Subject: Three-place vacuum filtration manifold with funnels

Hello,

We supply laboratories that test drinking water and beverages. Their staff filter many samples a day, and doing it on single flasks is too slow. We need a bench manifold that filters three samples at once into one drain. We expect to sell 1,500 a year and want to buy it at about €900.

Each place needs a clear funnel for 250 mL, marked from 100 to 250 mL in steps of 25, and a cover with openings to dose, rinse and vent at the same time. The openings must take male luer fittings (ISO 80369-7). The membranes are standard 47 mm discs, 0.15 mm thick. Customers also own filter holders on No. 8 rubber stoppers (41 mm top, 33 mm bottom, 25 mm tall), and every place must accept these.

The pumps pull 85 kPa below atmosphere through hose of 9.5 mm bore. One movement should shut off a place and let air in under its filter while the others keep running, with no more than 12 N at the fingers. The funnel must come off with one hand, at no more than 60 N, and must not twist the membrane as it goes on.

The manifold shares benches with other equipment, so keep it within 550 mm long and 420 mm high, hose connection included. One person carries it, so it should weigh no more than 5 kg.

Everything is rinsed with water, detergent and ethanol, and steamed at 121 °C for 30 minutes. It may be taken apart for that.

Regards,
Purchasing, laboratory products

**Design reasoning**

**What the vacuum and the steam ask**

At 85 kPa, the air presses on a 38 mm filter opening with 0.085 × π × 19² = 96 N. That load pushes the membrane down, so the membrane needs close support. It does not press the funnel onto its seal, so something else must.

Steam at 121 °C, ethanol and filtrate rule out plain steel and most clear plastics. I use 316 stainless for the fixed wetted parts, PTFE for the moving valve parts and polysulfone for the clear ones.

**One tube, three places**

The common drain could be a bored stainless block or a welded tube. A block 32 mm square and 400 mm long with a 28 mm bore weighs about 1.3 kg and needs a deep boring operation. A 32 × 2 mm tube, 348 mm long, with a turned boss at each end weighs about 0.8 kg, and the tube comes from stock. The price aim settles it: tube.

The places are 140 mm apart. The lids are 85 mm across, which leaves 55 mm between them for a gloved hand. Over the end plates the stand is 400 mm long.

Each end plate is a foot and a handle in one, milled from 12 mm aluminium with a 128 × 38 mm hand slot. It slides onto a turned boss at the header's end. A cone-point screw from below enters a dimple in the boss, which fixes the plate along and around the header.

**Shutting off one place and letting air in**

A two-way valve with a separate vent valve needs two movements. A three-way stopcock needs one. Its plug has a T passage of 4.2 mm bore. With the bar upright, the cup drains to the header. A quarter turn lays the bar level, closes the header and joins the cup to a side vent. At the 13.4 mm seat a 4.2 mm port spans 2 × asin(2.1 / 6.7) = 37°, so from about 37° to 53° everything is shut.

A parallel plug would need rubber rings rubbing past the ports. A PTFE plug with a 1:5 taper seals on its own surface without grease, and it can be drawn 2.5 mm further in as it wears. An O-ring squeezed from 2.5 to 2 mm under the tail nut acts as its spring, with an estimated 66 N.

The taper's half angle is 5.7°, so the seat bears 66 / sin 5.7° = about 665 N. With friction of 0.06, that gives 665 × 6.8 × 0.06 = 270 N mm, and the washer adds about 27. Fingers 37 mm apart on the bar then need about 8 N each.

Turned beyond its quarter, either way, the plug would open the vent to the header and spoil the vacuum at the other two places. So a 3 mm pin in the body's face stands in a 106° notch in the plug's collar, and stops the bar at level and at upright. Pushed twice as hard as it turns, the collar bears on the pin with about 27 N. It starts 3 mm in front of the body, so the plug can still be drawn in. A T on the plug's head shows the passage.

**Taking both our holder and the customer's**

A steel cup on each valve has the No. 8 stopper's own taper. Its 38.5 mm mouth lets the stopper 18 mm in and leaves 7 mm to grip. Vacuum pulls the stopper tighter.

Below the stopper the cup narrows from 45 to 24 mm. Left at 45 mm, the three necks would add 1.2 kg and use up nearly the whole 5 kg. The neck is bored 18 mm wide, which gives a 15 mm stem about 40 mm of room below the stopper. At the 11.8 mm of the thread's core it would have only about 12. The cup is 82 mm tall, so the clamp handles end about 40 mm higher than the tops of the end plates, with room for fingers.

**Holding 250 mL under the height limit**

A funnel as narrow as its own neck, 44.6 mm inside, would need about 160 mm of depth for 250 mL and, with the same freeboard, lid and caps, bring the manifold to about 440 mm. So the funnel widens above its neck to 73.5 mm. The 250 mL mark then lies about 87 mm above the membrane, with 24 mm to spare below the rim.

Bare marks would have to be counted, so each has its volume beside it. The marks are 7 mm apart and the figures 4.6 mm high, sunk along the mould's draw so that they release.

Glass of the same wall would weigh 1.8 times as much and can break. Polysulfone is clear and stands the steam.

**Sealing the membrane without twisting it**

The disc lies in a 47.6 mm seat. A support plate carries it on 0.6 mm rings with 1.8 mm slots between them, about 70% open. A notch lets forceps under the edge, outside the seal.

A screwed ring would need two hands and would drag on the membrane. A spring clamp presses straight down. Its upper fork bears on the funnel's flange and its lower fork under the base's rim, 46 mm from the pivot. Two torsion springs give an estimated 2,640 N mm together, so 2,640 / 46 = 57 N.

An estimated 45 N squeezes the soft 2 mm gasket by 20%. The funnel then lands on the base, so extra force cannot crush the seal. At the handle, about 80 mm from the pivot, opening starts at 33 N and ends at 51 N. The handles reach about 145 mm from the funnel's axis, further than the next place, so they point obliquely forwards.

**A cover that cannot be sucked down**

The polypropylene lid lies on the funnel's rim, and three ribs grip the rim's edge. Its three ports have a luer bore inside and a tapered spout outside. A groove 0.4 mm deep over the rim lets air in when all ports are capped. The valve vents have the same spout, so one silicone cap serves all twelve.

**Making 1,500 a year**

- Funnels, bases, support plates, lids and caps are injection moulded. At 4,500 funnels a year a tool pays better than machining. The funnel's neck needs a split cavity; walls stay near 2.2 mm.
- Stoppers are compression moulded, with the parting line above the seal.
- Levers are pressed from 3 mm 5052 sheet, which asks for round bends and reliefs.
- Cups, bosses, valve bodies, plugs and small fittings are turned. The valve's neck and the header both have 2 mm walls, which suits the weld.
- The two end ports and three cups share one G1/4 thread. Each closes metal to metal, with an O-ring to seal.
- O-rings, screws, stop pins and membranes are bought.

**Order of assembly**

1. Weld the vent nipples into the valve bodies and bore the tapers. Weld bodies and bosses to the header in a jig, then drill the dimples, polish and passivate.
2. Slide on the plates and drive their screws. Fit the hose barb and blind plug with their seals.
3. Lay an O-ring round each valve's collar and screw on the cups. Press the stop pins into the valve bodies. Press the bars through the plugs, fit plugs, washers, O-rings and nuts, and trim each nut to about 0.3 N m at the bar.
4. Build the clamps round their springs and pivots.
5. Stretch each gasket into its funnel. Stack stopper, base, support, membrane and funnel. Add clamp, lid and caps.

**Check against the brief**

- Three places, 250 mL, marks from 100 to 250 in steps of 25: met, with the volume beside each mark.
- 47 mm membrane: met, with 0.6 mm of play in the seat.
- No. 8 stopper: met, seated 18 mm deep. The customers' own holders on it: to be tested, and a miss for 15 mm stems that reach more than about 40 mm below the stopper. Before release the customers' stems must be measured, and the cup made taller if they need it; the model doesn't have a taller cup.
- 9.5 mm hose: met; the barb's crests are 11.5 mm.
- Luer openings: met by size, 4.29 mm at the mouth with a 6% taper, three in each lid.
- 85 kPa of vacuum: to be tested for leaks.
- One movement to isolate and vent: met once the vent's cap is off; the bar stops at both ends of its quarter turn. Finger force is about 8 N by calculation; to be tested, since it depends on friction.
- Funnel off with one hand: met by calculation, 51 N against 60 at full squeeze with the fingers 80 mm from the clamp's pivot. Nearer than about 68 mm a full squeeze takes more than 60 N, though the clamp already slides off at a third of it. The springs' torque is an estimate and must be measured. It goes on without a twist.
- Length and height: met, 465 mm of 550 and 366 mm of 420, with the clamp handles pointing forwards.
- Mass: met, 3.7 kg of 5.
- Rinsing and steam: to be tested. Clamps must be off, caps loose and plug nuts slackened by a turn. Ketones and chlorinated solvents are excluded. Strongly alkaline detergents attack the anodised plates and levers, so the buyer must be asked which are used.
- €900: not costed. The welded tube, pressed levers, common thread and common cap serve it, but suppliers' quotes must show whether they reach it.

Some weak spots stay open. The outlet is on the header's axis, so about 75 mL stays inside until the stand is tilted. If the buyer can't work with that, the port in the end boss must sit lower. At full squeeze the upper lever's handle root is estimated at 165 MPa, against a yield of about 193. The sheet under the spring ends may also be overloaded. Both must be worked out for repeated squeezing and need a test before release; if they fall short, the levers need thicker or stronger sheet.

design.py (build123d, millimetres) builds the pieces and their assembly, and ends with product, the parts list, where each made piece names the folder of its shop programs. Its other words: bodies: what moves as one, the first standing still; joins: how the copies of a body hold; joints: a tree, each at 0 in the pose drawn; stops: copies that meet at the end of a range; springs: their two ends; order: each copy with the way it comes from, and how far; show: about six seconds of the product at work; yearly: how many are made in a year; spec: the ratings, loads, sizes and flows of such a product. Part 1 of 2:

FILE: design.py
"""Three-place vacuum filtration manifold with clamped 250 mL funnels."""
from math import atan2, degrees, hypot, pi, radians, tan
from types import SimpleNamespace as Lever

from build123d import *


# Stand and header
LENGTH, PITCH = 400, 140
STATIONS = (-PITCH, 0, PITCH)
PLATE_W, PLATE_H, PLATE_T, PLATE_R = 140, 100, 12, 1.5
SLOT_W, SLOT_H, SLOT_R, SLOT_Z = 128, 38, 16, 74
HEADER_D, HEADER_WALL, HEADER_Z = 32, 2, 30
BOSS_PLAY, BOSS_L, PILOT_L = 0.06, 26, 1  # butt-welded to the tube and polished flush; the seam melts the pilot
BOSS_D, TUBE_L = HEADER_D - BOSS_PLAY, LENGTH - 2 * BOSS_L
WELD_GAP, TUBE_GAP = 0.1, 0.3  # in a drilled hole, and in the tube's raw bore
SET_D, SET_L, SET_TIP = 6, 12, 1.5  # cone-point set screw from under each plate
DIMPLE_D, DIMPLE_PILOT, DIMPLE_DEPTH = 5.5, 2, 3  # takes its point, and so places the plate along and about the header

# Every screwed port is G1/4 (ISO 228), tightened metal to metal to about 6 N m; an O-ring, squeezed 20%, seals it
G_D, G_PITCH, G_CORE, G_RELIEF_D, G_RELIEF_L, G_STUB = 13.16, 1.337, 11.8, 11.2, 3, 17
SEAL_BORE, SEAL_CORD, STOP_D, STOP_H = 14, 2.5, 14.6, 2  # white ring under each cup, round the collar that the cup lands on
END_SEAL_BORE, END_SEAL_CORD, GLAND_D, GLAND_L = 11, 2, 14.4, 2.8  # in the stub's relief and the boss's mouth
MOUTH = 0.2  # chamfer at a tapped mouth

# Hose barb, for hose of 9.5 mm (3/8 inch) bore, and blind plug
HEX_AF, HEX_END, BLIND_L, WASHER_FACE_D, WASHER_FACE_L = 17, 14, 9, 16.8, 3
BARB_L, BARB_D, BARB_ROOT, BARB_BORE, BARB_PITCH, BARBS = 56, 11.5, 10.2, 7, 6, 5

# Stopcock; the plug's own z runs from its tail to its head
VALVE_Z, BODY_W, BODY_H, BODY_FACE, BODY_CHAMFER = 62, 22, 26, 19, 30
BRANCH_D, BRANCH_TOP, BRANCH_END = BODY_FACE - 2 * HEADER_WALL, -14.5, -20  # the body's hollow neck is saddled to the tube and welded through
PORT_D, VENT_D, TAPER, SEAT_D = 4.2, 2.5, 1 / 5, 13.4  # all three ports are shut from 37 to 53 degrees
SEAT_PRESS = 0.02  # on the diameter: the squeezed O-ring on the tail draws the plug so tight into its seat
HEAD_D, HEAD_END, BAR_AT = 16, 42, 33
MARK_R, MARK_W, MARK_DEPTH = 5, 1, 0.5  # a T on the head shows how the passage lies
LIMIT_D, LIMIT_L, LIMIT_DEPTH, LIMIT_AT, LIMIT_PRESS = 3, 14, 6, 7.8, 0.01  # stop pin in the body's face, as far above the plug's axis as to its right
LIMIT_ARC = 90 + 2 * degrees(atan2(LIMIT_D / 2, (2 * LIMIT_AT ** 2 - LIMIT_D ** 2 / 4) ** 0.5))  # the notch round it lets the plug make a quarter turn
LIMIT_COLLAR_D, LIMIT_COLLAR_AT, LIMIT_COLLAR_T = 24, 14, 6  # the notched collar clears the body when the taper is drawn in
BAR_HOLE, BAR_PRESS, BAR_L = 7, 0.08, 45
TAIL_D, TAIL_PITCH, TAIL_START, TAIL_END, TAIL_FLAT = 8, 1.25, -8.5, -33, 3.2  # the nut can draw the taper 2.5 further in
WASHER_D, WASHER_T, WASHER_PLAY = 16, 3, 0.1
RING_BORE, RING_CORD, RING_GAP = 8, 2.5, 2  # 75 Shore A; squeezed 20% between nut and washer, it is the taper's spring
NUT_D, NUT_L = 16, 2 * TAIL_D
NIPPLE_SEAT_D, NIPPLE_SEAT_L = 5, 1.2
COLLAR_D, COLLAR_L = 9.5, 4

# Caps, and the tapered spouts that they grip on lids and vents
CAP_D, CAP_H, CAP_HEAD_D, CAP_HEAD_H = 10.5, 12, 13, 3
SPOUT_D, SPOUT_TIP, SPOUT_L = 7.2, 6.8, 9
CAP_GRIP, CAP_BAND = 0.4, 3  # only a band at the cap's mouth grips and seals

# Cup, and its No. 8 stopper (41 x 33 x 25, bored 15)
CUP_Z = VALVE_Z + BODY_H / 2 + STOP_H
CUP_D, CUP_H, CUP_SHOULDER, NECK_D, NECK_H, FLATS_AF, FLATS_H = 45, 82, 50, 24, 44, 19, 12
STOPPER_TOP, STOPPER_FOOT, STOPPER_H, STOPPER_BORE, STOPPER_PROUD = 41, 33, 25, 15, 7
STOPPER_Z = CUP_Z + CUP_H + STOPPER_PROUD - STOPPER_H
STOPPER_TAPER = (STOPPER_TOP - STOPPER_FOOT) / STOPPER_H
CUP_MOUTH, CUP_TAPER_L, CUP_FLOOR = 38.5, 24, 50  # inside
NECK_BORE, NECK_FLOOR = 18, 22  # room for the stems of customers' holders

# Filter holder; its heights count from the membrane's seat
SEAT_Z, WALL = 241, 2.2
MEMBRANE_D, MEMBRANE_T, FILTER_SEAT_D, DECK, SEAT_LEAD = 47, 0.15, 47.6, 0.8, 0.5  # 47 mm filter disc
SUPPORT_D, SUPPORT_T, SUPPORT_PITCH, SUPPORT_LAND, SUPPORT_SLOT, SUPPORT_RINGS = 40.4, 2, 2.4, 0.6, 1, 7
RIB_T, RIB_H, RIBS, SUPPORT_PLAY = 1.6, 3, 6, 0.2
NOTCH_W, NOTCH_R, NOTCH_DEPTH = 10, 22.5, 0.8  # lets forceps under the membrane's edge, outside the seal
GASKET_BORE, GASKET_CORD, GASKET_SQUEEZE = 39, 2, 0.4  # 45 N of the clamp's 57 squeeze it so far; then the funnel stands on the base's deck
GROOVE_D, GROOVE_W, GROOVE_BEAD, LIP_END = 40.6, 2.5, 0.2, MEMBRANE_T + 0.1  # the gasket is stretched 4% behind the lip's bead
SKIRT_D, SKIRT_END, BOWL_D, BOWL_END = 54, -14.4, 45, -25.5
STEM_TOP, STEM_D, STEM_STOP_D, STEM_STOP = -37, 18, 16.8, STOPPER_Z + STOPPER_H - SEAT_Z
STEM_FIT, STEM_TIP, STEM_END, STEM_WALL = 15.5, 14.9, -104, 2.8  # in the stopper, under the shoulder that lands on it
FOOT = MEMBRANE_T + GASKET_CORD - GASKET_SQUEEZE
FLANGE_D, FLANGE_TOP, FLANGE_END, THROAT_D = 59, 5, -4, 38
CORE_D, CORE_W, CORE_TOP = 47.8, 1.8, 2.6  # the flange is cored out from below
FUNNEL_NECK_D, FUNNEL_NECK_TOP, SHOULDER_D, SHOULDER_Z, FUNNEL_D, FUNNEL_H = 49, 20, 70.5, 32, 73.5, 110.5
RIM_D, RIM_H, RIM_R = 77.2, 2.5, 0.8
MARKS, TICK_H, TICK_DEPTH, TICK_LONG, TICK_SHORT = range(100, 251, 25), 0.8, 0.3, 32, 20  # mL; lengths in degrees
FIGURE_GRID, FIGURE_PITCH, FIGURE_Y, FIGURE_STROKE = 2, 3.6, 12, 0.6
FIGURES = {  # each drawn in one stroke, on a grid 1 wide and 2 high
    "0": [(0, 0), (0, 2), (1, 2), (1, 0), (0, 0)], "1": [(0.5, 0), (0.5, 2)], "2": [(0, 2), (1, 2), (1, 1), (0, 1), (0, 0), (1, 0)],
    "5": [(1, 2), (0, 2), (0, 1), (1, 1), (1, 0), (0, 0)], "7": [(0, 2), (1, 2), (1, 0)]}
LID_D, LID_H, LID_T, LID_LIP_D, LID_LIP_H, LID_PORT_R = 81, 10.5, 2, 85, 2, 24
LID_PLAY, LID_GRIP, LID_RIBS, LID_RIB_ARC = 0.2, 0.12, 3, 6  # the lid lies on the rim, and ribs in its skirt grip the rim's edge
BLEED_W, BLEED_DEPTH = 2, 0.4  # a groove over the rim keeps the vacuum off a capped lid
LUER_D, LUER_TAPER = 4.29, 0.06  # female luer (ISO 80369-7) in each lid port

# Clamp; its sizes count from the pivot, x toward the handles
PIVOT_X, PIVOT_Z, SHEET, BEND_R, LEVER_GAP = 46, -6, 3, 3, 0.3  # the sheet's gauge
ROCKER_R, ROCKER_H = 12, 0.6  # a bead across the lower fork keeps the clamp's force on the funnel's axis
TOP, BOTTOM = FLANGE_TOP + SHEET - PIVOT_Z, SKIRT_END - ROCKER_H - SHEET - PIVOT_Z
HALF_W, KINK_R, WALL_H = 25, 12, 12
ROOT_R, HANG_D, JOIN_X, OVERRUN = 4, 6, 10, 10
UPPER = Lever(back=TOP, sides=-1, half=HALF_W, kink=-7, flare=15, front=-58, notch=53, rear=24, relief=(7, 8, 3.9),  # wide round reliefs beside the handle's bend
              floor=TOP, root=30, slope=49, arch=24, length=106, width=27, tip=10, hole=89)
LOWER = Lever(back=BOTTOM, sides=1, half=HALF_W - SHEET - LEVER_GAP, kink=-11.5, flare=18.5, front=-55, notch=47, rear=24, relief=(3.1, 30, 3),
              floor=BOTTOM + SHEET, root=21, slope=65, arch=-17, length=95, width=25, tip=12, hole=79)
DENT_R, DENT_L, DENT_ANGLE = 12, 30, 9
PIN_D, PIN_HOLE, PIN_L, PIN_LEAD = 10, 10.2, 2 * HALF_W + 0.4, 0.6
SCREW_D, SCREW_PITCH, SCREW_L, SCREW_HEAD_D, SCREW_HEAD_H = 5, 0.8, 8, 12, 3
SCREW_CORE, PIN_TAP_L, PIN_DRILL_L = 4.2, 10, 12.5
WIRE, COIL_R, COIL_PITCH, COILS, PRELOAD = 2.8, 7.3, 2.9, 5, 34  # a full squeeze winds it to 950 MPa, 56% of the wire's strength (EN 13906-3 allows 70%)
HEEL_X, TOE, TOE_L = 15, 25, 3  # each leg bears on a round heel, with its cut end turned away from the lever
SPRING_SHIFT = 0.6  # keeps the outer lower heel off its lever's side
SQUEEZE = 18.2  # degrees, until the handles meet

BAR_TURN, CLAMP_TURN, LID_TURN, SCALE_TURN = (-7, -7, -2), (-39, -43, -42), (50, 9, 92), -98


def outline(points, plane=Plane.XZ):
    """A closed sketch through the corners; a third number rounds a corner."""
    with BuildSketch() as sketch:
        with BuildLine():
            Polyline([p[:2] for p in points], close=True)
        make_face()
        for a, b, radius in (p for p in points if len(p) == 3):
            fillet(sketch.vertices().sort_by_distance((a, b, 0))[0], radius)
    return plane * sketch.sketch


def flipped(points):
    """The same corners on the other side of the first axis, in the opposite order."""
    return [(a, -b, *rest) for a, b, *rest in reversed(points)]


def stub(shoulder):
    """A G1/4 stub below a shoulder, from its tip: chamfer, thread, relief."""
    r, tip, relief = G_D / 2, shoulder - G_STUB, shoulder - G_RELIEF_L
    return [(r - 1, tip), (r, tip + 1), (r, relief), (G_RELIEF_D / 2, relief), (G_RELIEF_D / 2, shoulder)]


def o_ring(bore, cord):
    with BuildPart() as ring:
        Torus((bore + cord) / 2, cord / 2)
    return ring.part


def seat_r(z):
    """Radius of the stopcock's taper."""
    return (SEAT_D + TAPER * z) / 2


def make_header():
    with BuildPart() as header:
        with BuildSketch(Plane.YZ):
            Circle(HEADER_D / 2)
            Circle(HEADER_D / 2 - HEADER_WALL, mode=Mode.SUBTRACT)
        extrude(amount=TUBE_L / 2, both=True)
        with BuildSketch():
            with Locations([(x, 0) for x in STATIONS]):
                Circle(BRANCH_D / 2)
        extrude(amount=HEADER_D, mode=Mode.SUBTRACT)
    return header.part


PILOT_R = (HEADER_D - TUBE_GAP) / 2 - HEADER_WALL
BOSS_OUTSIDE = [(BOSS_D / 2 - 0.3, 0), (BOSS_D / 2, -0.3), (BOSS_D / 2, -BOSS_L), (PILOT_R, -BOSS_L), (PILOT_R, -BOSS_L - PILOT_L)]
BOSS_CONE = [(PILOT_R - 0.8, -BOSS_L - PILOT_L), (G_D / 2, -G_STUB)]  # the tilted header drains through it
GLAND = [(G_D / 2, -GLAND_L), (GLAND_D / 2, -GLAND_L), (GLAND_D / 2, -0.6), (GLAND_D / 2 + 0.3, 0)]


def make_end_boss():
    with BuildPart() as boss:
        revolve(outline([*BOSS_OUTSIDE, *BOSS_CONE, *GLAND]), Axis.Z)
        with Locations(Plane.YZ.offset(BOSS_D / 2) * Pos(0, -PLATE_T / 2)):
            CounterSinkHole(DIMPLE_PILOT / 2, DIMPLE_D / 2, DIMPLE_DEPTH, 90)
    return boss.part


def make_end_plate():
    with BuildPart() as plate:
        with BuildSketch():
            with Locations((0, PLATE_H / 2)):
                RectangleRounded(PLATE_W, PLATE_H, PLATE_R)
            with Locations((0, SLOT_Z)):
                RectangleRounded(SLOT_W, SLOT_H, SLOT_R, mode=Mode.SUBTRACT)
            with Locations((0, HEADER_Z)):
                Circle(HEADER_D / 2, mode=Mode.SUBTRACT)
        extrude(amount=PLATE_T)
        with BuildSketch(Plane.XZ):
            with Locations((0, PLATE_T / 2)):
                Circle(SET_D / 2)
        extrude(amount=-HEADER_Z, mode=Mode.SUBTRACT)
    return plate.part


def make_seal():
    return o_ring(SEAL_BORE, SEAL_CORD)


def make_end_seal():
    return o_ring(END_SEAL_BORE, END_SEAL_CORD)


def hex_blank(end):
    """The turned outline of a washer face, and of the hexagon behind it with its corners chamfered at 30 degrees."""
    face, flat, corner, chamfer = WASHER_FACE_D / 2, HEX_AF / 2, HEX_AF / 2 + 1.5, 1.5 * tan(radians(30))
    return [(face, 0), (face, WASHER_FACE_L), (corner, WASHER_FACE_L + chamfer), (corner, end - chamfer), (flat, end)]


RIDGES = [p for k in range(BARBS, 0, -1) for z in [BARB_L - k * BARB_PITCH] for p in ((BARB_D / 2, z), (BARB_ROOT / 2, z + BARB_PITCH - 0.8))][:-1]
BARB_ROOT_CONE = [(BARB_D / 2 + 1.5, HEX_END), (BARB_D / 2, HEX_END + 3)]
BARB_NOSE = [*RIDGES, (BARB_ROOT / 2 - 0.1, BARB_L - 0.5), (BARB_ROOT / 2 - 0.6, BARB_L)]


def make_hose_barb():
    with BuildPart() as barb:
        revolve(outline([(BARB_BORE / 2, -G_STUB), *stub(0), *hex_blank(HEX_END), *BARB_ROOT_CONE, *BARB_NOSE, (BARB_BORE / 2, BARB_L)]), Axis.Z)
        with BuildSketch():
            RegularPolygon(HEX_AF / 2, 6, major_radius=False)
        extrude(amount=BARB_L, both=True, mode=Mode.INTERSECT)
    return barb.part


def make_blind_plug():
    with BuildPart() as plug:
        revolve(outline([(0, -G_STUB), *stub(0), *hex_blank(BLIND_L), (0, BLIND_L)]), Axis.Z)
        with BuildSketch():
            RegularPolygon(HEX_AF / 2, 6, major_radius=False)
        extrude(amount=G_STUB, both=True, mode=Mode.INTERSECT)
    return plug.part


BODY_CORNER, BODY_TOP, INLET_D = 16, BODY_H / 2 + STOP_H + G_STUB, 9
BODY_CONE = [(BODY_FACE / 2, -BODY_H / 2), (BODY_CORNER, -BODY_H / 2 + (BODY_CORNER - BODY_FACE / 2) * tan(radians(BODY_CHAMFER)))]
BODY_NECK = [(BODY_FACE / 2, BRANCH_END), *BODY_CONE]
BODY_STUB = flipped([*stub(-BODY_H / 2 - STOP_H), (STOP_D / 2, -BODY_H / 2 - STOP_H), (STOP_D / 2, -BODY_H / 2), *BODY_CONE])
BODY_BORE = [(INLET_D / 2, BODY_TOP), (PORT_D / 2, BODY_TOP - (INLET_D - PORT_D) / 2), (PORT_D / 2, BRANCH_TOP + (BRANCH_D - PORT_D) / 2 * tan(radians(20))),
             (BRANCH_D / 2, BRANCH_TOP), (BRANCH_D / 2, BRANCH_END)]


def make_valve_body():
    half = BODY_W / 2
    with BuildPart() as body:
        revolve(outline([*BODY_NECK, *BODY_STUB, *BODY_BORE]), Axis.Z)
        Box(BODY_W, BODY_W, 2 * BODY_TOP, mode=Mode.INTERSECT)
        Cone(seat_r(-half), seat_r(half), BODY_W, rotation=(90, 0, 0), mode=Mode.SUBTRACT)
        with Locations(Plane.YZ.offset(half)):
            CounterBoreHole(VENT_D / 2, NIPPLE_SEAT_D / 2, NIPPLE_SEAT_L, half)
        with Locations(Plane.XZ.offset(half) * Pos(LIMIT_AT, LIMIT_AT)):
            Hole((LIMIT_D - LIMIT_PRESS) / 2, LIMIT_DEPTH + 0.5)
        with Locations((0, 0, HEADER_Z - VALVE_Z)):  # the saddle sets its height and turns it to the front
            Cylinder(HEADER_D / 2, BODY_W, rotation=(0, 90, 0), mode=Mode.SUBTRACT)
    return body.part


NIPPLE = [(NIPPLE_SEAT_D / 2 - 0.3, -NIPPLE_SEAT_L), ((NIPPLE_SEAT_D - WELD_GAP) / 2, 0.3 - NIPPLE_SEAT_L), ((NIPPLE_SEAT_D - WELD_GAP) / 2, 0),
          (COLLAR_D / 2, 0), (COLLAR_D / 2, 1.5), (COLLAR_D / 2 - 0.5, 1.5), (COLLAR_D / 2 - 0.5, 2.5), (COLLAR_D / 2, 2.5), (COLLAR_D / 2, COLLAR_L),
          (SPOUT_D / 2, COLLAR_L), (SPOUT_TIP / 2, COLLAR_L + SPOUT_L - 0.5), (SPOUT_TIP / 2 - 0.5, COLLAR_L + SPOUT_L)]


def make_vent_nipple():
    with BuildPart() as nipple:
        revolve(outline([(VENT_D / 2, -NIPPLE_SEAT_L), *NIPPLE, (VENT_D / 2, COLLAR_L + SPOUT_L)]), Axis.Z)
    return nipple.part


PLUG = [(TAIL_D / 2 - 1, TAIL_END), (TAIL_D / 2, TAIL_END + 1), (TAIL_D / 2, TAIL_START), (seat_r(TAIL_START) + SEAT_PRESS / 2, TAIL_START),
        (HEAD_D / 2, (HEAD_D - SEAT_D - SEAT_PRESS) / TAPER), (HEAD_D / 2, HEAD_END, 1.5)]


def make_valve_plug():
    with BuildPart() as plug:
        revolve(outline([(0, TAIL_END), *PLUG, (0, HEAD_END)]), Axis.Z)
        inner, outer, back, front = HEAD_D / 2 - 1, LIMIT_COLLAR_D / 2, LIMIT_COLLAR_AT, LIMIT_COLLAR_AT + LIMIT_COLLAR_T
        revolve(Rot(0, 0, LIMIT_ARC / 2) * outline([(inner, back), (outer, back), (outer, front), (inner, front)]), Axis.Z, 360 - LIMIT_ARC)
        Cylinder(PORT_D / 2, HEAD_D, rotation=(0, 90, 0), mode=Mode.SUBTRACT)  # T passage: the run lies along the bar
        with BuildSketch(Plane.XZ):
            Circle(PORT_D / 2)
        extrude(amount=-HEAD_D, mode=Mode.SUBTRACT)
        with Locations((0, 0, BAR_AT)):
            Cylinder(BAR_HOLE / 2, 2 * HEAD_D, rotation=(0, 90, 0), mode=Mode.SUBTRACT)
        with Locations((0, TAIL_FLAT, TAIL_START)):  # keys the washer
            Box(TAIL_D, TAIL_D, TAIL_START - TAIL_END, align=(Align.CENTER, Align.MIN, Align.MAX), mode=Mode.SUBTRACT)
        with BuildSketch(Plane.XY.offset(HEAD_END)):
            SlotCenterToCenter(2 * MARK_R, MARK_W)
            with Locations((0, MARK_R / 2)):
                SlotCenterToCenter(MARK_R, MARK_W, rotation=90)
        extrude(amount=-MARK_DEPTH, mode=Mode.SUBTRACT)
    return plug.part


BAR = [((BAR_HOLE + BAR_PRESS) / 2, -BAR_L / 2, 3)]
BAR += flipped(BAR)


def make_handle_bar():
    with BuildPart() as bar:
        revolve(outline([(0, -BAR_L / 2), *BAR, (0, BAR_L / 2)]), Axis.Z)
    return bar.part


def make_stop_pin():
    with BuildPart() as pin:
        Cylinder(LIMIT_D / 2, LIMIT_L, align=(Align.CENTER, Align.CENTER, Align.MIN))
        chamfer(pin.edges().filter_by(GeomType.CIRCLE), 0.5)
    return pin.part


def make_plug_washer():
    with BuildPart() as washer:
        with BuildSketch():
            Circle(WASHER_D / 2)
        extrude(amount=WASHER_T)
        with BuildSketch():
            Circle(TAIL_D / 2 + WASHER_PLAY)
            with Locations((0, TAIL_FLAT + WASHER_PLAY)):
                Rectangle(WASHER_D, WASHER_D, align=(Align.CENTER, Align.MIN), mode=Mode.SUBTRACT)
        extrude(amount=WASHER_T, mode=Mode.SUBTRACT)
    return washer.part


def make_o_ring():
    return o_ring(RING_BORE, RING_CORD)


NUT = [(NUT_D / 2 - 0.8, 0), (NUT_D / 2, 0.8), (NUT_D / 2, NUT_L - 0.8), (NUT_D / 2 - 0.8, NUT_L),
       (TAIL_D / 2 + MOUTH, NUT_L), (TAIL_D / 2, NUT_L - MOUTH), (TAIL_D / 2, MOUTH), (TAIL_D / 2 + MOUTH, 0)]


def make_plug_nut():
    with BuildPart() as nut:
        revolve(outline(NUT), Axis.Z)
    return nut.part


CUP_OUTSIDE = [(NECK_D / 2 - 0.8, 0), (NECK_D / 2, 0.8), (NECK_D / 2, NECK_H, 3), (CUP_D / 2, CUP_SHOULDER, 5), (CUP_D / 2, CUP_H - 1), (CUP_D / 2 - 1, CUP_H)]
CUP_INSIDE = [(CUP_MOUTH / 2 + 0.6, CUP_H), ((CUP_MOUTH - STOPPER_TAPER) / 2, CUP_H - 1), ((CUP_MOUTH - STOPPER_TAPER * CUP_TAPER_L) / 2, CUP_H - CUP_TAPER_L, 3), (NECK_BORE / 2, CUP_FLOOR),
              (NECK_BORE / 2, NECK_FLOOR + (NECK_BORE - G_CORE) / 2), (G_CORE / 2, NECK_FLOOR)]
CUP_TAP_L = G_STUB + 3


def make_cup():
    with BuildPart() as cup:
        revolve(outline([*CUP_OUTSIDE, *CUP_INSIDE, (G_CORE / 2, CUP_TAP_L), (G_D / 2, CUP_TAP_L), (G_D / 2, MOUTH), (G_D / 2 + MOUTH, 0)]), Axis.Z)
        with BuildSketch():
            with GridLocations(1, FLATS_AF + NECK_D, 1, 2):
                Rectangle(NECK_D, NECK_D)
        extrude(amount=FLATS_H, mode=Mode.SUBTRACT)
    return cup.part


def make_stopper():
    with BuildPart() as stopper:
        revolve(outline([(STOPPER_BORE / 2, 0), (STOPPER_FOOT / 2, 0, 0.8), (STOPPER_TOP / 2, STOPPER_H, 0.5), (STOPPER_BORE / 2, STOPPER_H, 0.5)]), Axis.Z)
    return stopper.part


def make_base():
    skirt, bowl, recess = SKIRT_D / 2, BOWL_D / 2, SUPPORT_D / 2 + SUPPORT_PLAY
    with BuildPart() as base:
        revolve(outline([
            (STEM_TIP / 2 - STEM_WALL, STEM_END), (STEM_TIP / 2, STEM_END, 0.8), (STEM_FIT / 2, STEM_STOP, 0.3), (STEM_STOP_D / 2, STEM_STOP),
            (STEM_D / 2, STEM_TOP, 3), (bowl, BOWL_END, 6), (bowl + 0.35, -2.2, 0.6),
            (skirt - WALL - 0.1, -2.2, 0.6), (skirt - WALL + 0.1, SKIRT_END), (skirt - 0.2, SKIRT_END, 0.9), (skirt, DECK),
            (FILTER_SEAT_D / 2 + SEAT_LEAD, DECK), (FILTER_SEAT_D / 2, DECK - SEAT_LEAD), (FILTER_SEAT_D / 2, 0), (recess + 0.05, 0), (recess, -SUPPORT_T), (recess - 0.9, -SUPPORT_T),
            (recess - 1.1, BOWL_END + 1.5, 3), (STEM_D / 2 - STEM_WALL, STEM_TOP + 1.5, 6)]), Axis.Z)
        with Locations((0, -NOTCH_R, -NOTCH_DEPTH)):
            Box(NOTCH_W, NOTCH_W, 2 * DECK, align=(Align.CENTER, Align.MAX, Align.MIN), mode=Mode.SUBTRACT)
    return base.part


def make_support_plate():
    outer, mouth, throat = SUPPORT_D / 2, (SUPPORT_PITCH - SUPPORT_LAND) / 2, SUPPORT_SLOT / 2
    with BuildPart() as support:
        revolve(outline([(0, 0), (outer - 0.05, 0), (outer, -SUPPORT_T), (0, -SUPPORT_T)]), Axis.Z)
        for k in range(SUPPORT_RINGS):
            r = THROAT_D / 2 - mouth - SUPPORT_LAND - k * SUPPORT_PITCH
            revolve(outline([(r - mouth, 0), (r + mouth, 0), (r + throat, -SUPPORT_T), (r - throat, -SUPPORT_T)]), Axis.Z, mode=Mode.SUBTRACT)
        with BuildSketch(Plane.XY.offset(-SUPPORT_T)) as ribs:
            with PolarLocations(0, RIBS):
                Rectangle(outer - 1.4, RIB_T, align=(Align.MIN, Align.CENTER))
        extrude(amount=SUPPORT_T / 2, taper=1)
        extrude(Pos(0, 0, -SUPPORT_T) * ribs.sketch_local, amount=-RIB_H, taper=1)
    return support.part


def make_membrane():
    with BuildPart() as membrane:
        with BuildSketch():
            Circle(MEMBRANE_D / 2)
        extrude(amount=MEMBRANE_T)
    return membrane.part


def make_gasket():  # as stretched into its groove
    return o_ring(GROOVE_D, GASKET_CORD)


FUNNEL_BORE = [(THROAT_D / 2, LIP_END), (THROAT_D / 2 + 0.1, FOOT + 1), (FUNNEL_NECK_D / 2 - WALL - 0.3, FLANGE_TOP + 0.5, 2), (FUNNEL_NECK_D / 2 - WALL, FUNNEL_NECK_TOP + 0.8, 3),
               (SHOULDER_D / 2 - WALL, SHOULDER_Z + 0.8, 4), (FUNNEL_D / 2 - WALL, FUNNEL_H, 0.5)]


def level(millilitres):
    """Height at which the funnel holds so much above the membrane."""
    left = millilitres * 1000
    for (r0, z0, *_), (r1, z1, *_) in zip(FUNNEL_BORE, FUNNEL_BORE[1:]):
        slope, step = (r1 - r0) / (z1 - z0), pi * (z1 - z0) * (r0 ** 2 + r0 * r1 + r1 ** 2) / 3
        if left < step:
            return z0 + ((r0 ** 3 + 3 * slope * left / pi) ** (1 / 3) - r0) / slope
        left -= step


def funnel_r(z):
    return (SHOULDER_D + (FUNNEL_D - SHOULDER_D) * (z - SHOULDER_Z) / (FUNNEL_H - SHOULDER_Z)) / 2


def make_figures():
    """The volumes beside the marks, as deep as these, with sides along the mould's draw."""
    with BuildPart() as figures:
        with BuildSketch(Plane.YZ):
            for millilitres in MARKS:
                for k, digit in enumerate(str(millilitres)):
                    for (a, b), (c, d) in zip(FIGURES[digit], FIGURES[digit][1:]):
                        with Locations((FIGURE_Y + k * FIGURE_PITCH + (a + c) / 2 * FIGURE_GRID, level(millilitres) + ((b + d) / 2 - 1) * FIGURE_GRID)):
                            Rectangle(abs(c - a) * FIGURE_GRID + FIGURE_STROKE, abs(d - b) * FIGURE_GRID + FIGURE_STROKE)
        extrude(amount=FUNNEL_D)
        revolve(outline([(0, SHOULDER_Z), (funnel_r(SHOULDER_Z) - TICK_DEPTH, SHOULDER_Z), (funnel_r(FUNNEL_H) - TICK_DEPTH, FUNNEL_H), (0, FUNNEL_H)]), Axis.Z, mode=Mode.SUBTRACT)
    return figures.part


def make_funnel():
    flange, lip, cored, under_rim = FLANGE_D / 2, GROOVE_D / 2, CORE_D / 2, FUNNEL_H - RIM_H
    with BuildPart() as funnel:
        revolve(outline([
            *FUNNEL_BORE, (RIM_D / 2, FUNNEL_H, RIM_R), (RIM_D / 2, under_rim), (funnel_r(under_rim - 1), under_rim - 1, 1), (SHOULDER_D / 2, SHOULDER_Z, 6),
            (FUNNEL_NECK_D / 2, FUNNEL_NECK_TOP, 0.8), (FUNNEL_NECK_D / 2, FLANGE_TOP, 1.5), (flange, FLANGE_TOP, 1.5), (flange, FLANGE_END),
            (flange - WALL + 0.4, FLANGE_END), (flange - WALL, DECK, 0.3), (cored + CORE_W, DECK), (cored + CORE_W - 0.1, CORE_TOP, 0.6), (cored + 0.1, CORE_TOP, 0.6), (cored, DECK),
            (lip + GROOVE_W + 0.1, DECK), (lip + GROOVE_W, FOOT, 0.3), (lip + GROOVE_BEAD, FOOT), (lip, FOOT - 0.6), (lip, FOOT - GASKET_CORD / 2), (lip + GROOVE_BEAD, LIP_END + 0.15), (lip + GROOVE_BEAD, LIP_END)]), Axis.Z)
        for millilitres in MARKS:
            z, arc = level(millilitres), TICK_SHORT if millilitres % 50 else TICK_LONG
            with BuildSketch(Plane.XZ.rotated((0, 0, -arc / 2))):
                with Locations((funnel_r(z), z)):
                    Rectangle(2 * TICK_DEPTH, TICK_H)
            revolve(axis=Axis.Z, revolution_arc=arc, mode=Mode.SUBTRACT)
        add(make_figures(), mode=Mode.SUBTRACT)
    return funnel.part


def make_lid():
    skirt, crest, end, top = RIM_D / 2 + LID_PLAY, RIM_D / 2 - LID_GRIP, LID_T - LID_H, LID_T + SPOUT_L
    rib = [(skirt + 0.3, 0.3), (crest, 0.3), (crest, 1 - RIM_H), (skirt + 0.3, -2 - RIM_H)]
    with BuildPart() as lid:
        revolve(outline([(0, 0), (skirt, 0, 0.5), (skirt + 0.15, end + 0.5), (skirt + 0.65, end), (LID_LIP_D / 2, end), (LID_LIP_D / 2 - 0.1, end + LID_LIP_H, 1),
                         (LID_D / 2 + 0.1, end + LID_LIP_H, 0.5), (LID_D / 2 - 0.1, LID_T, 1.5), (0, LID_T)]), Axis.Z)
        for k in range(LID_RIBS):
            revolve(Rot(0, 0, 360 / LID_RIBS * (k + 0.5)) * outline(rib), Axis.Z, LID_RIB_ARC)
        with Locations((skirt, 0, 0)):
            Box(3 * WALL, BLEED_W, 2 * BLEED_DEPTH, align=(Align.MAX, Align.CENTER, Align.CENTER), mode=Mode.SUBTRACT)
        with PolarLocations(LID_PORT_R, 3):
            with Locations((0, 0, LID_T + SPOUT_L / 2)):
                Cone(SPOUT_D / 2, SPOUT_TIP / 2, SPOUT_L)
            with Locations((0, 0, top / 2)):
                Cone((LUER_D - LUER_TAPER * top) / 2, LUER_D / 2, top, mode=Mode.SUBTRACT)
    return lid.part


def make_cap():
    mouth, floor, neck = (SPOUT_D - CAP_GRIP) / 2, SPOUT_TIP / 2 + 0.05, CAP_H - CAP_HEAD_H
    with BuildPart() as cap:
        revolve(outline([(mouth + 0.5, 0), (CAP_D / 2 - 0.1, 0), (CAP_D / 2 + 0.1, neck - 0.8), (CAP_HEAD_D / 2 - 0.1, neck + 0.4), (CAP_HEAD_D / 2, CAP_H - 0.8),
                         (CAP_HEAD_D / 2 - 0.8, CAP_H), (0, CAP_H), (0, SPOUT_L + 0.5), (floor, SPOUT_L + 0.5, 0.4),
                         (SPOUT_D / 2, CAP_BAND + 0.5), (mouth, CAP_BAND), (mouth, 0.6)]), Axis.Z)
    return cap.part


def channel(lever, inset, depth=30):
    """The room within a lever's back and flared sides, so far inside their outer face."""
    half, kink, back, front = lever.half - inset, lever.kink - inset * tan(radians(lever.flare / 2)), lever.back + lever.sides * inset, lever.front - OVERRUN
    side = [(front, half + (kink - front) * tan(radians(lever.flare))), (kink, half, KINK_R + inset), (lever.rear + OVERRUN - inset, half)]
    with BuildPart() as room:
        extrude(outline(side + flipped(side), Plane.XY.offset(back)), amount=depth, dir=(0, 0, lever.sides))
        fillet([e for e in room.edges() if abs(e.center().Z - back) < 0.01 and abs(e.center().Y) > 1], BEND_R + SHEET - inset)
        if lever is LOWER:
            with Locations((-PIVOT_X, 0, lever.back + ROCKER_H - ROCKER_R)):
                Cylinder(ROCKER_R + inset, 4 * HALF_W, rotation=(90, 0, 0), mode=Mode.SUBTRACT)
    return room.part


def slope(lever):
    """The plane of a handle: x runs down its middle, z out of its upper side."""
    return Plane(Pos(lever.root, 0, lever.floor) * Rot(0, lever.slope, 0))


def handle(lever, below, width):
    """All that lies under a lever's floor and its arched (arch > 0) or hollow handle, so far below their upper face."""
    plane, r, half = slope(lever), lever.arch - below, width / 2
    edge = r * (1 - (half / r) ** 2) ** 0.5 - lever.arch
    with BuildPart() as form:
        with BuildSketch(Plane(plane.origin, x_dir=(0, 1, 0), z_dir=plane.x_dir)):
            with BuildLine():
                ThreePointArc((-half, edge), (0, -below), (half, edge))
                Polyline((half, edge), (half, -200), (-half, -200), (-half, edge))
            make_face()
        extrude(amount=200, both=True)
        with Locations((0, 0, lever.floor - below)):
            Box(150, 60, 110 - below, align=(Align.MIN, Align.CENTER, Align.MAX), mode=Mode.INTERSECT)
        fillet(form.edges().group_by(Axis.Z)[-1].filter_by(GeomType.ELLIPSE), ROOT_R + SHEET - below)
        if lever.arch > 0:  # the thumb dent, which stiffens the root
            with Locations(plane * Pos(DENT_L, 0, 0) * Rot(0, -DENT_ANGLE, 0) * Pos(0, 0, DENT_R) * Rot(0, 90, 180)):
                Cylinder(DENT_R + below, 3 * DENT_L, mode=Mode.SUBTRACT)
            fillet(form.edges(Select.NEW), BEND_R + SHEET - below)
    return form.part


def fork(lever):
    """Plan of a lever's body: the notch that passes the filter holder, and a relief at each side of the handle."""
    deep, wide, radius = lever.relief
    with BuildSketch() as plan:
        with Locations((lever.front, 0)):
            Rectangle(lever.rear - lever.front, 4 * HALF_W, align=(Align.MIN, Align.CENTER))
        with Locations((-PIVOT_X - lever.notch / 2, 0)):
            SlotCenterToCenter(lever.notch, lever.notch, mode=Mode.SUBTRACT)
        fillet(plan.vertices().group_by(Axis.X)[0].sort_by(Axis.Y)[1:3], 3)
        with Locations((lever.rear, 0)):
            with GridLocations(1, lever.width + wide, 1, 2):
                RectangleRounded(2 * deep, wide, radius, mode=Mode.SUBTRACT)
    return plan.sketch


def pressed(lever, side):
    """A lever: forked channel, handle with its hanging hole, pivot holes."""
    edge = [(-40, lever.width / 2), (lever.length, lever.width / 2, lever.tip)]
    with BuildPart() as grip:
        add(handle(lever, 0, lever.width + 2))
        add(handle(lever, SHEET, lever.width + 4), mode=Mode.SUBTRACT)
        extrude(outline(edge + flipped(edge), slope(lever)), amount=60, dir=(1, 0, 0), both=True, mode=Mode.INTERSECT)
        with Locations(slope(lever) * Pos(lever.hole, 0)):
            Cylinder(HANG_D / 2, 10, mode=Mode.SUBTRACT)
        split(bisect_by=Plane.YZ.offset(JOIN_X), keep=Keep.TOP)
    with BuildPart() as part:
        add(channel(lever, 0))
        add(channel(lever, SHEET), mode=Mode.SUBTRACT)
        extrude(outline(side), amount=2 * HALF_W, both=True, mode=Mode.INTERSECT)
        extrude(fork(lever), amount=2 * TOP, both=True, mode=Mode.INTERSECT)
        with Locations((JOIN_X, 0, 0)):
            Box(lever.rear, lever.width, 4 * TOP, align=(Align.MIN, Align.CENTER, Align.CENTER), mode=Mode.SUBTRACT)
        add(grip.part)
        Cylinder(PIN_HOLE / 2, 3 * HALF_W, rotation=(90, 0, 0), mode=Mode.SUBTRACT)
    return part.part


UPPER_SIDE = [(UPPER.front, TOP + 1), (UPPER.front, TOP - WALL_H, 2), (-21, TOP - WALL_H, 6), (-7, -10, 7), (5, -10, 7), (UPPER.rear, 1, 2), (UPPER.rear, TOP + 1)]
LOWER_SIDE = [(LOWER.front, BOTTOM - 1), (LOWER.front, BOTTOM + WALL_H, 2), (-16, BOTTOM + WALL_H, 6), (-6, 8, 6), (4.5, 8, 7), (20, BOTTOM + 8),
              (LOWER.rear, BOTTOM + 8), (LOWER.rear, BOTTOM - 1)]


def make_upper_lever():
    return pressed(UPPER, UPPER_SIDE)


def make_lower_lever():
    return pressed(LOWER, LOWER_SIDE)


PIN = [(PIN_D / 2 - PIN_LEAD, -PIN_L / 2), (PIN_D / 2, PIN_LEAD - PIN_L / 2)]
PIN += flipped(PIN)


def make_pivot_pin():
    with BuildPart() as pin:
        revolve(outline([(0, -PIN_L / 2), *PIN, (0, PIN_L / 2)]), Axis.Z)
        with Locations(Plane.XY.offset(PIN_L / 2), Plane.YX.offset(PIN_L / 2)):
            Hole(SCREW_D / 2, PIN_TAP_L)
            Hole(SCREW_CORE / 2, PIN_DRILL_L)
    return pin.part


def make_pivot_screw():
    with BuildPart() as screw:
        with BuildSketch(Plane.XZ):
            with BuildLine():
                Polyline((0, SCREW_HEAD_H), (0, -SCREW_L), (SCREW_D / 2, -SCREW_L), (SCREW_D / 2, 0), (SCREW_HEAD_D / 2, 0), (SCREW_HEAD_D / 2, 0.6))
                TangentArc((0, SCREW_HEAD_H), (SCREW_HEAD_D / 2, 0.6), tangent=(1, 0))
            make_face()
        revolve(axis=Axis.Z)
        with BuildSketch(Plane.XY.offset(SCREW_HEAD_H)):
            Rectangle(5.5, 1.1)
            Rectangle(1.1, 5.5)
        extrude(amount=-2.2, mode=Mode.SUBTRACT)
    return screw.part


SET_POINT = (SET_D - SET_TIP) / 2


def make_set_screw():
    with BuildPart() as screw:
        revolve(outline([(0, 0), (SET_D / 2, 0), (SET_D / 2, SET_POINT - SET_L), (SET_TIP / 2, -SET_L), (0, -SET_L)]), Axis.Z)
        with BuildSketch():
            RegularPolygon(1.5, 6, major_radius=False)
        extrude(amount=-3.5, mode=Mode.SUBTRACT)
    return screw.part


# The torsion spring is wound about its own z; x points to the handles and y up
RISES = (TOP - SHEET - COIL_R - WIRE / 2, BOTTOM + SHEET + COIL_R + WIRE / 2)  # of the upper and the lower heel, from the coil
LEG_UP, LEG_DOWN = (degrees(atan2(abs(rise), HEEL_X)) for rise in RISES)
LEG_UP_L, LEG_DOWN_L = (hypot(rise, HEEL_X) for rise in RISES)
WRAP = 360 * COILS + 180 - LEG_UP - LEG_DOWN
COIL_L = COIL_PITCH * WRAP / 360
SPRING_ENDS = [Pos(HEEL_X, rise, -side * COIL_L / 2) * Rot(0, 0, -side * TOE) * Pos(TOE_L, side * COIL_R) for side, rise in zip((1, -1), RISES)]


def make_clamp_spring():
    start = Plane(Rot(0, 0, 90 + LEG_UP) * Pos(COIL_R, 0, -COIL_L / 2) * Rot(90, 0, 0))
    with BuildPart() as spring:
        with BuildLine():
            add(Edge.make_helix(COIL_PITCH, COIL_L, COIL_R, center=(0, 0, -COIL_L / 2)).rotate(Axis.Z, 90 + LEG_UP))
        with BuildSketch(start):
            Circle(WIRE / 2)
        sweep(is_frenet=True)
        for side, rise, angle, leg in zip((1, -1), RISES, (LEG_UP, LEG_DOWN), (LEG_UP_L, LEG_DOWN_L)):
            def tip():
                return spring.faces().filter_by(GeomType.PLANE).sort_by(Axis.Z, reverse=side < 0)[0]
            extrude(tip(), amount=leg)
            revolve(tip(), Axis((HEEL_X, rise, 0), (0, 0, -side)), angle + TOE)
            extrude(tip(), amount=TOE_L)
    return spring.part

# Places
ENDS = [Pos(0, 0, HEADER_Z) * Rot(0, 0, turn) * Rot(0, 90, 0) * Pos(0, 0, LENGTH / 2) for turn in (0, 180)]
PLATES = [Pos(side * (LENGTH - PLATE_T) / 2, 0, 0) for side in (1, -1)]
FEET = [Pos(x, 0, 0) for x in STATIONS]
PLUGS = [Pos(x, 0, VALVE_Z) * Rot(0, turn, 0) * Rot(90, 0, 0) for x, turn in zip(STATIONS, BAR_TURN)]
VENTS = [Pos(x + BODY_W / 2, 0, VALVE_Z) * Rot(0, 90, 0) for x in STATIONS]
LIMITS = [Pos(x, 0, VALVE_Z) * Rot(90, 0, 0) * Pos(LIMIT_AT, LIMIT_AT, BODY_W / 2 - LIMIT_DEPTH) for x in STATIONS]
SEATS = [Pos(x, 0, SEAT_Z) for x in STATIONS]
LIDS = [seat * Pos(0, 0, FUNNEL_H) * Rot(0, 0, turn) for seat, turn in zip(SEATS, LID_TURN)]
PORTS = [lid * Rot(0, 0, 120 * k) * Pos(LID_PORT_R, 0, LID_T) for lid in LIDS for k in range(3)]
CLAMPS = [seat * Rot(0, 0, turn) * Pos(PIVOT_X, 0, PIVOT_Z) for seat, turn in zip(SEATS, CLAMP_TURN)]
PINS = [clamp * Rot(90, 0, 0) for clamp in CLAMPS]
SPRINGS = [pin * Pos(0, 0, side * (COILS + 1) * COIL_PITCH / 2 - SPRING_SHIFT) for pin in PINS for side in (-1, 1)]
WASHER_Z = -BODY_W / 2 - WASHER_T
SET_Z = HEADER_Z - BOSS_D / 2 + (DIMPLE_D - SET_TIP) / 2 - SET_L

if __name__ == "__main__":
    header, boss, plate, set_screw, seal, end_seal = make_header(), make_end_boss(), make_end_plate(), make_set_screw(), make_seal(), make_end_seal()
    body, nipple, plug, bar, washer = make_valve_body(), make_vent_nipple(), make_valve_plug(), make_handle_bar(), make_plug_washer()
    ring, nut, cup, stopper, base, support = make_o_ring(), make_plug_nut(), make_cup(), make_stopper(), make_base(), make_support_plate()
    membrane, gasket, funnel, lid, cap = make_membrane(), make_gasket(), make_funnel(), make_lid(), make_cap()
    stop_pin = make_stop_pin()
    upper, lower, pin, screw, spring = make_upper_lever(), make_lower_lever(), make_pivot_pin(), make_pivot_screw(), make_clamp_spring()
    assembly = Compound(children=[
        Pos(0, 0, HEADER_Z) * header,  # Header-1
        *[end * boss for end in ENDS],  # End boss
        *[place * Plane.YZ.offset(-PLATE_T / 2).location * plate for place in PLATES],  # End plate
        *[place * Pos(0, 0, SET_Z) * Rot(180, 0, 0) * set_screw for place in PLATES],  # Set screw
        *[foot * Pos(0, 0, CUP_Z - STOP_H / 2) * seal for foot in FEET],  # Seal
        *[end * Pos(0, 0, -GLAND_L / 2) * end_seal for end in ENDS],  # End seal
        ENDS[0] * make_hose_barb(),  # Hose barb-1
        ENDS[1] * make_blind_plug(),  # Blind plug-1
        *[foot * Pos(0, 0, VALVE_Z) * body for foot in FEET],  # Valve body
        *[vent * nipple for vent in VENTS],  # Vent nipple
        *[limit * stop_pin for limit in LIMITS],  # Stop pin
        *[place * plug for place in PLUGS],  # Valve plug
        *[place * Pos(0, 0, BAR_AT) * Rot(0, 90, 0) * bar for place in PLUGS],  # Handle bar
        *[place * Pos(0, 0, WASHER_Z) * washer for place in PLUGS],  # Plug washer
        *[place * Pos(0, 0, WASHER_Z - RING_GAP / 2) * ring for place in PLUGS],  # O-ring
        *[place * Pos(0, 0, WASHER_Z - RING_GAP - NUT_L) * nut for place in PLUGS],  # Plug nut
        *[foot * Pos(0, 0, CUP_Z) * cup for foot in FEET],  # Cup
        *[foot * Pos(0, 0, STOPPER_Z) * stopper for foot in FEET],  # Stopper
        *[seat * base for seat in SEATS],  # Base
        *[seat * support for seat in SEATS],  # Support plate
        *[seat * membrane for seat in SEATS],  # Membrane
        *[seat * Pos(0, 0, (MEMBRANE_T + FOOT) / 2) * gasket for seat in SEATS],  # Gasket
        *[seat * Rot(0, 0, SCALE_TURN) * funnel for seat in SEATS],  # Funnel
        *[place * lid for place in LIDS],  # Lid
        *[port * cap for port in PORTS],  # Cap
        *[vent * Pos(0, 0, COLLAR_L) * cap for vent in VENTS],  # Cap
        *[clamp * upper for clamp in CLAMPS],  # Upper lever
        *[clamp * lower for clamp in CLAMPS],  # Lower lever
        *[place * pin for place in PINS],  # Pivot pin
        *[place * Rot(turn, 0, 0) * Pos(0, 0, PIN_L / 2) * screw for place in PINS for turn in (0, 180)],  # Pivot screw
        *[place * spring for place in SPRINGS],  # Clamp spring
    ])

STEEL, ALLOY = "stainless steel 316", "aluminium 5052-H32"
MADE = {
    "Header": (STEEL, "polished stainless steel"), "End boss": (STEEL, "polished stainless steel"), "End plate": ("aluminium 6061-T6", "dark grey anodised"),
    "Hose barb": (STEEL, "stainless steel"), "Blind plug": (STEEL, "stainless steel"), "Valve body": (STEEL, "stainless steel"),
    "Vent nipple": (STEEL, "stainless steel"), "Valve plug": ("PTFE", "white plastic"), "Handle bar": ("PTFE", "white plastic"), "Plug washer": ("PTFE", "white plastic"),
    "Plug nut": ("PTFE", "white plastic"), "Cup": (STEEL, "polished stainless steel"), "Stopper": ("rubber EPDM", "#3a3a3a rubber"), "Base": ("PSU", "clear"), "Support plate": ("PSU", "clear"),
    "Funnel": ("PSU", "clear"), "Lid": ("PP medical", "#303030 plastic"), "Cap": ("silicone", "#6a6a6a rubber"),
    "Upper lever": (ALLOY, "black anodised"), "Lower lever": (ALLOY, "black anodised"), "Pivot pin": ("stainless steel 303", "stainless steel"), "Clamp spring": ("stainless spring steel 301", "stainless steel"),
}
BOUGHT = {
    "Set screw": {"bought": f"cone point set screw ISO 4027 M{SET_D}x{SET_L}, with locking patch", "material": "stainless steel 304", "finish": "stainless steel",
                  "threads": [{"male": True, "d": SET_D, "pitch": 1, "from": [0, 0, 0], "to": [0, 0, SET_POINT - SET_L]}]},
    "Stop pin": {"bought": f"parallel pin ISO 2338 {LIMIT_D} m6x{LIMIT_L}", "material": "stainless steel 303", "finish": "stainless steel"},
    "Seal": {"bought": f"ORING {SEAL_BORE}x{SEAL_CORD}", "material": "silicone", "finish": "#f2f2ee rubber"},
    "End seal": {"bought": f"ORING {END_SEAL_BORE}x{END_SEAL_CORD}", "material": "rubber EPDM"},
    "O-ring": {"bought": f"ORING {RING_BORE}x{RING_CORD}", "material": "rubber FKM"},
    "Gasket": {"bought": f"O-ring {GASKET_BORE}x{GASKET_CORD}, 40 Shore A", "material": "silicone", "finish": "#f2f2ee rubber"},
    "Membrane": {"bought": "membrane filter disc 47 mm, polyethersulfone, 0.45 um", "material": "polyethersulfone", "finish": "white plastic", "grams": 0.1},
    "Pivot screw": {"bought": f"truss head screw M{SCREW_D}x{SCREW_L}, cross recess, with locking patch", "material": "stainless steel 304", "finish": "stainless steel",
                    "threads": [{"male": True, "d": SCREW_D, "pitch": SCREW_PITCH, "from": [0, 0, 0], "to": [0, 0, -SCREW_L]}]},
}


def g_thread(male, start, end):
    return {"male": male, "d": G_D, "pitch": G_PITCH, "from": [0, 0, start], "to": [0, 0, end]}


THREADS = {
    "End boss": [g_thread(False, -GLAND_L, -G_STUB)], "Cup": [g_thread(False, 0, CUP_TAP_L)],
    "Hose barb": [g_thread(True, -G_STUB, -G_RELIEF_L)], "Blind plug": [g_thread(True, -G_STUB, -G_RELIEF_L)],
    "Valve body": [g_thread(True, BODY_TOP, BODY_TOP - G_STUB + G_RELIEF_L)],
    "Valve plug": [{"male": True, "d": TAIL_D, "pitch": TAIL_PITCH, "from": [0, 0, TAIL_END], "to": [0, 0, WASHER_Z]}],
    "Plug nut": [{"male": False, "d": TAIL_D, "pitch": TAIL_PITCH, "from": [0, 0, 0], "to": [0, 0, NUT_L]}],
}


def at(place, x=0, y=0, z=0):
    return [round(v, 3) for v in (place * Pos(x, y, z)).position]


def way(place, x=0, y=0, z=0):
    return [round(v, 5) for v in (place * Pos(x, y, z)).position - place.position]


def put(copy, direction, travel):
    return {"put": [copy], "from": direction, "travel": travel}


UP, DOWN, RIGHT, LEFT, FRONT, BACK = [0, 0, 1], [0, 0, -1], [1, 0, 0], [-1, 0, 0], [0, -1, 0], [0, 1, 0]
OPEN, CLAMP_OFF, VENT_OFF = 6, 55, SPOUT_L + 3
bodies, joints, stops, springs, welded, valves, holders = {"frame": ["Header-1"]}, [], [], [], [], [], []
joins = [*[[f"End boss-{n}", "Header-1", "weld"] for n in (1, 2)], *[[f"Valve body-{n}", "Header-1", "weld"] for n in (1, 2, 3)]]  # TIG, in a jig, with argon inside
for n, (x, plug_at, clamp_at, pin_at, turn) in enumerate(zip(STATIONS, PLUGS, CLAMPS, PINS, BAR_TURN), 1):
    ports = range(3 * n - 2, 3 * n + 1)
    caps, vent_cap = [f"Cap-{k}" for k in ports], f"Cap-{9 + n}"
    screws, coils = [f"Pivot screw-{2 * n - k}" for k in (1, 0)], [f"Clamp spring-{2 * n - k}" for k in (1, 0)]
    bodies |= {  # the pivot pin floats in both levers, and the plug's nut can be set on its thread
        f"plug {n}": [f"Valve plug-{n}", f"Handle bar-{n}", f"Plug washer-{n}", f"O-ring-{n}", f"Plug nut-{n}"], f"vent cap {n}": [vent_cap],
        f"holder {n}": [f"Stopper-{n}", f"Base-{n}", f"Support plate-{n}"], f"membrane {n}": [f"Membrane-{n}"], f"funnel {n}": [f"Funnel-{n}", f"Gasket-{n}"],
        f"lid {n}": [f"Lid-{n}"], **{f"port cap {k}": [f"Cap-{k}"] for k in ports},
        f"clamp {n}": [f"Upper lever-{n}", f"Pivot pin-{n}", *screws, *coils], f"jaw {n}": [f"Lower lever-{n}"]}
    joins += [[f"Vent nipple-{n}", f"Valve body-{n}", "weld"], [f"Stop pin-{n}", f"Valve body-{n}", "press"], [f"Handle bar-{n}", f"Valve plug-{n}", "press"], [f"Base-{n}", f"Stopper-{n}", "press"],
              [f"Support plate-{n}", f"Base-{n}", "rests"], [f"Gasket-{n}", f"Funnel-{n}", "press"]]
    unclamped = {f"squeeze {n}": OPEN, f"clamp off {n}": CLAMP_OFF}
    joints += [  # holder, funnel, clamp, lid and caps can also be turned about their axes
        {"name": f"valve {n}", "type": "hinge", "on": "frame", "moves": f"plug {n}", "at": at(plug_at), "axis": FRONT, "range": [turn, 90 + turn], "holds_by": [f"Valve plug-{n}", f"Valve body-{n}"]},
        {"name": f"vent {n}", "type": "slide", "on": "frame", "moves": f"vent cap {n}", "at": at(VENTS[n - 1]), "axis": RIGHT, "range": [0, VENT_OFF], "loose": True, "holds_by": [vent_cap, f"Vent nipple-{n}"]},
        {"name": f"stopper {n}", "type": "slide", "on": "frame", "moves": f"holder {n}", "at": [x, 0, STOPPER_Z], "axis": UP, "range": [0, 30], "loose": True, "holds_by": [f"Stopper-{n}", f"Cup-{n}"]},
        {"name": f"clamp off {n}", "type": "slide", "on": f"holder {n}", "moves": f"clamp {n}", "at": at(clamp_at), "axis": way(clamp_at, x=1), "range": [0, CLAMP_OFF], "loose": True, "after": {f"squeeze {n}": OPEN}},
        {"name": f"squeeze {n}", "type": "hinge", "on": f"clamp {n}", "moves": f"jaw {n}", "at": at(clamp_at), "axis": way(clamp_at, y=-1), "range": [0, SQUEEZE]},
        {"name": f"funnel {n}", "type": "slide", "on": f"holder {n}", "moves": f"funnel {n}", "at": [x, 0, SEAT_Z], "axis": UP, "range": [0, 40], "loose": True, "after": unclamped},
        {"name": f"membrane {n}", "type": "slide", "on": f"holder {n}", "moves": f"membrane {n}", "at": [x, 0, SEAT_Z], "axis": UP, "range": [0, 15], "loose": True, "after": {**unclamped, f"funnel {n}": 40}},
        {"name": f"lid {n}", "type": "slide", "on": f"funnel {n}", "moves": f"lid {n}", "at": at(LIDS[n - 1]), "axis": UP, "range": [0, 20], "loose": True, "holds_by": [f"Lid-{n}", f"Funnel-{n}"]},
        *[{"name": f"port {k}", "type": "slide", "on": f"lid {n}", "moves": f"port cap {k}", "at": at(PORTS[k - 1]), "axis": UP, "range": [0, 15], "loose": True, "holds_by": [f"Cap-{k}", f"Lid-{n}"]} for k in ports]]
    stops += [{"joint": f"valve {n}", "at": end, "between": [f"Valve plug-{n}", f"Stop pin-{n}"]} for end in (turn, 90 + turn)]
    # Off the holder, the forks close about 2 degrees more, until their sides meet
    stops += [{"joint": f"squeeze {n}", "at": 0, "between": [f"Lower lever-{n}", f"Base-{n}"]}, {"joint": f"squeeze {n}", "at": SQUEEZE, "between": [f"Lower lever-{n}", f"Upper lever-{n}"]}]
    springs += [{"copy": c, "from": [f"clamp {n}", at(place * SPRING_ENDS[0])], "to": [f"jaw {n}", at(place * SPRING_ENDS[1])]} for c, place in zip(coils, SPRINGS[2 * n - 2:])]
    welded += [{"group": f"body {n}", "steps": [{"put": [f"Valve body-{n}"]}, put(f"Vent nipple-{n}", RIGHT, 10)]}, put(f"@body {n}", UP, 20)]
    valves += [
        put(f"Seal-{n}", UP, 20), put(f"Cup-{n}", UP, 20), put(f"Stop pin-{n}", FRONT, 20),
        {"group": f"plug {n}", "steps": [{"put": [f"Valve plug-{n}"]}, put(f"Handle bar-{n}", way(plug_at, x=1), 40)]}, put(f"@plug {n}", FRONT, 50),
        put(f"Plug washer-{n}", BACK, 25), put(f"O-ring-{n}", BACK, 25), put(f"Plug nut-{n}", BACK, 20), put(vent_cap, RIGHT, VENT_OFF)]
    holders += [
        {"group": f"holder {n}", "steps": [{"put": [f"Base-{n}"]}, put(f"Stopper-{n}", DOWN, 35), put(f"Support plate-{n}", UP, 10)]}, put(f"@holder {n}", UP, 30), put(f"Membrane-{n}", UP, 10),
        {"group": f"funnel {n}", "steps": [{"put": [f"Funnel-{n}"]}, put(f"Gasket-{n}", DOWN, 10)]}, put(f"@funnel {n}", UP, 15),
        {"group": f"clamp {n}", "steps": [{"put": [f"Lower lever-{n}"]}, *[put(c, UP, 25) for c in coils], put(f"Upper lever-{n}", UP, 40), put(f"Pivot pin-{n}", way(pin_at, z=1), 55),
                                          put(screws[0], way(pin_at, z=1), 12), put(screws[1], way(pin_at, z=-1), 12)]},
        put(f"@clamp {n}", way(clamp_at, x=1), CLAMP_OFF), put(f"Lid-{n}", UP, 15), {"put": caps, "from": UP, "travel": 15}]
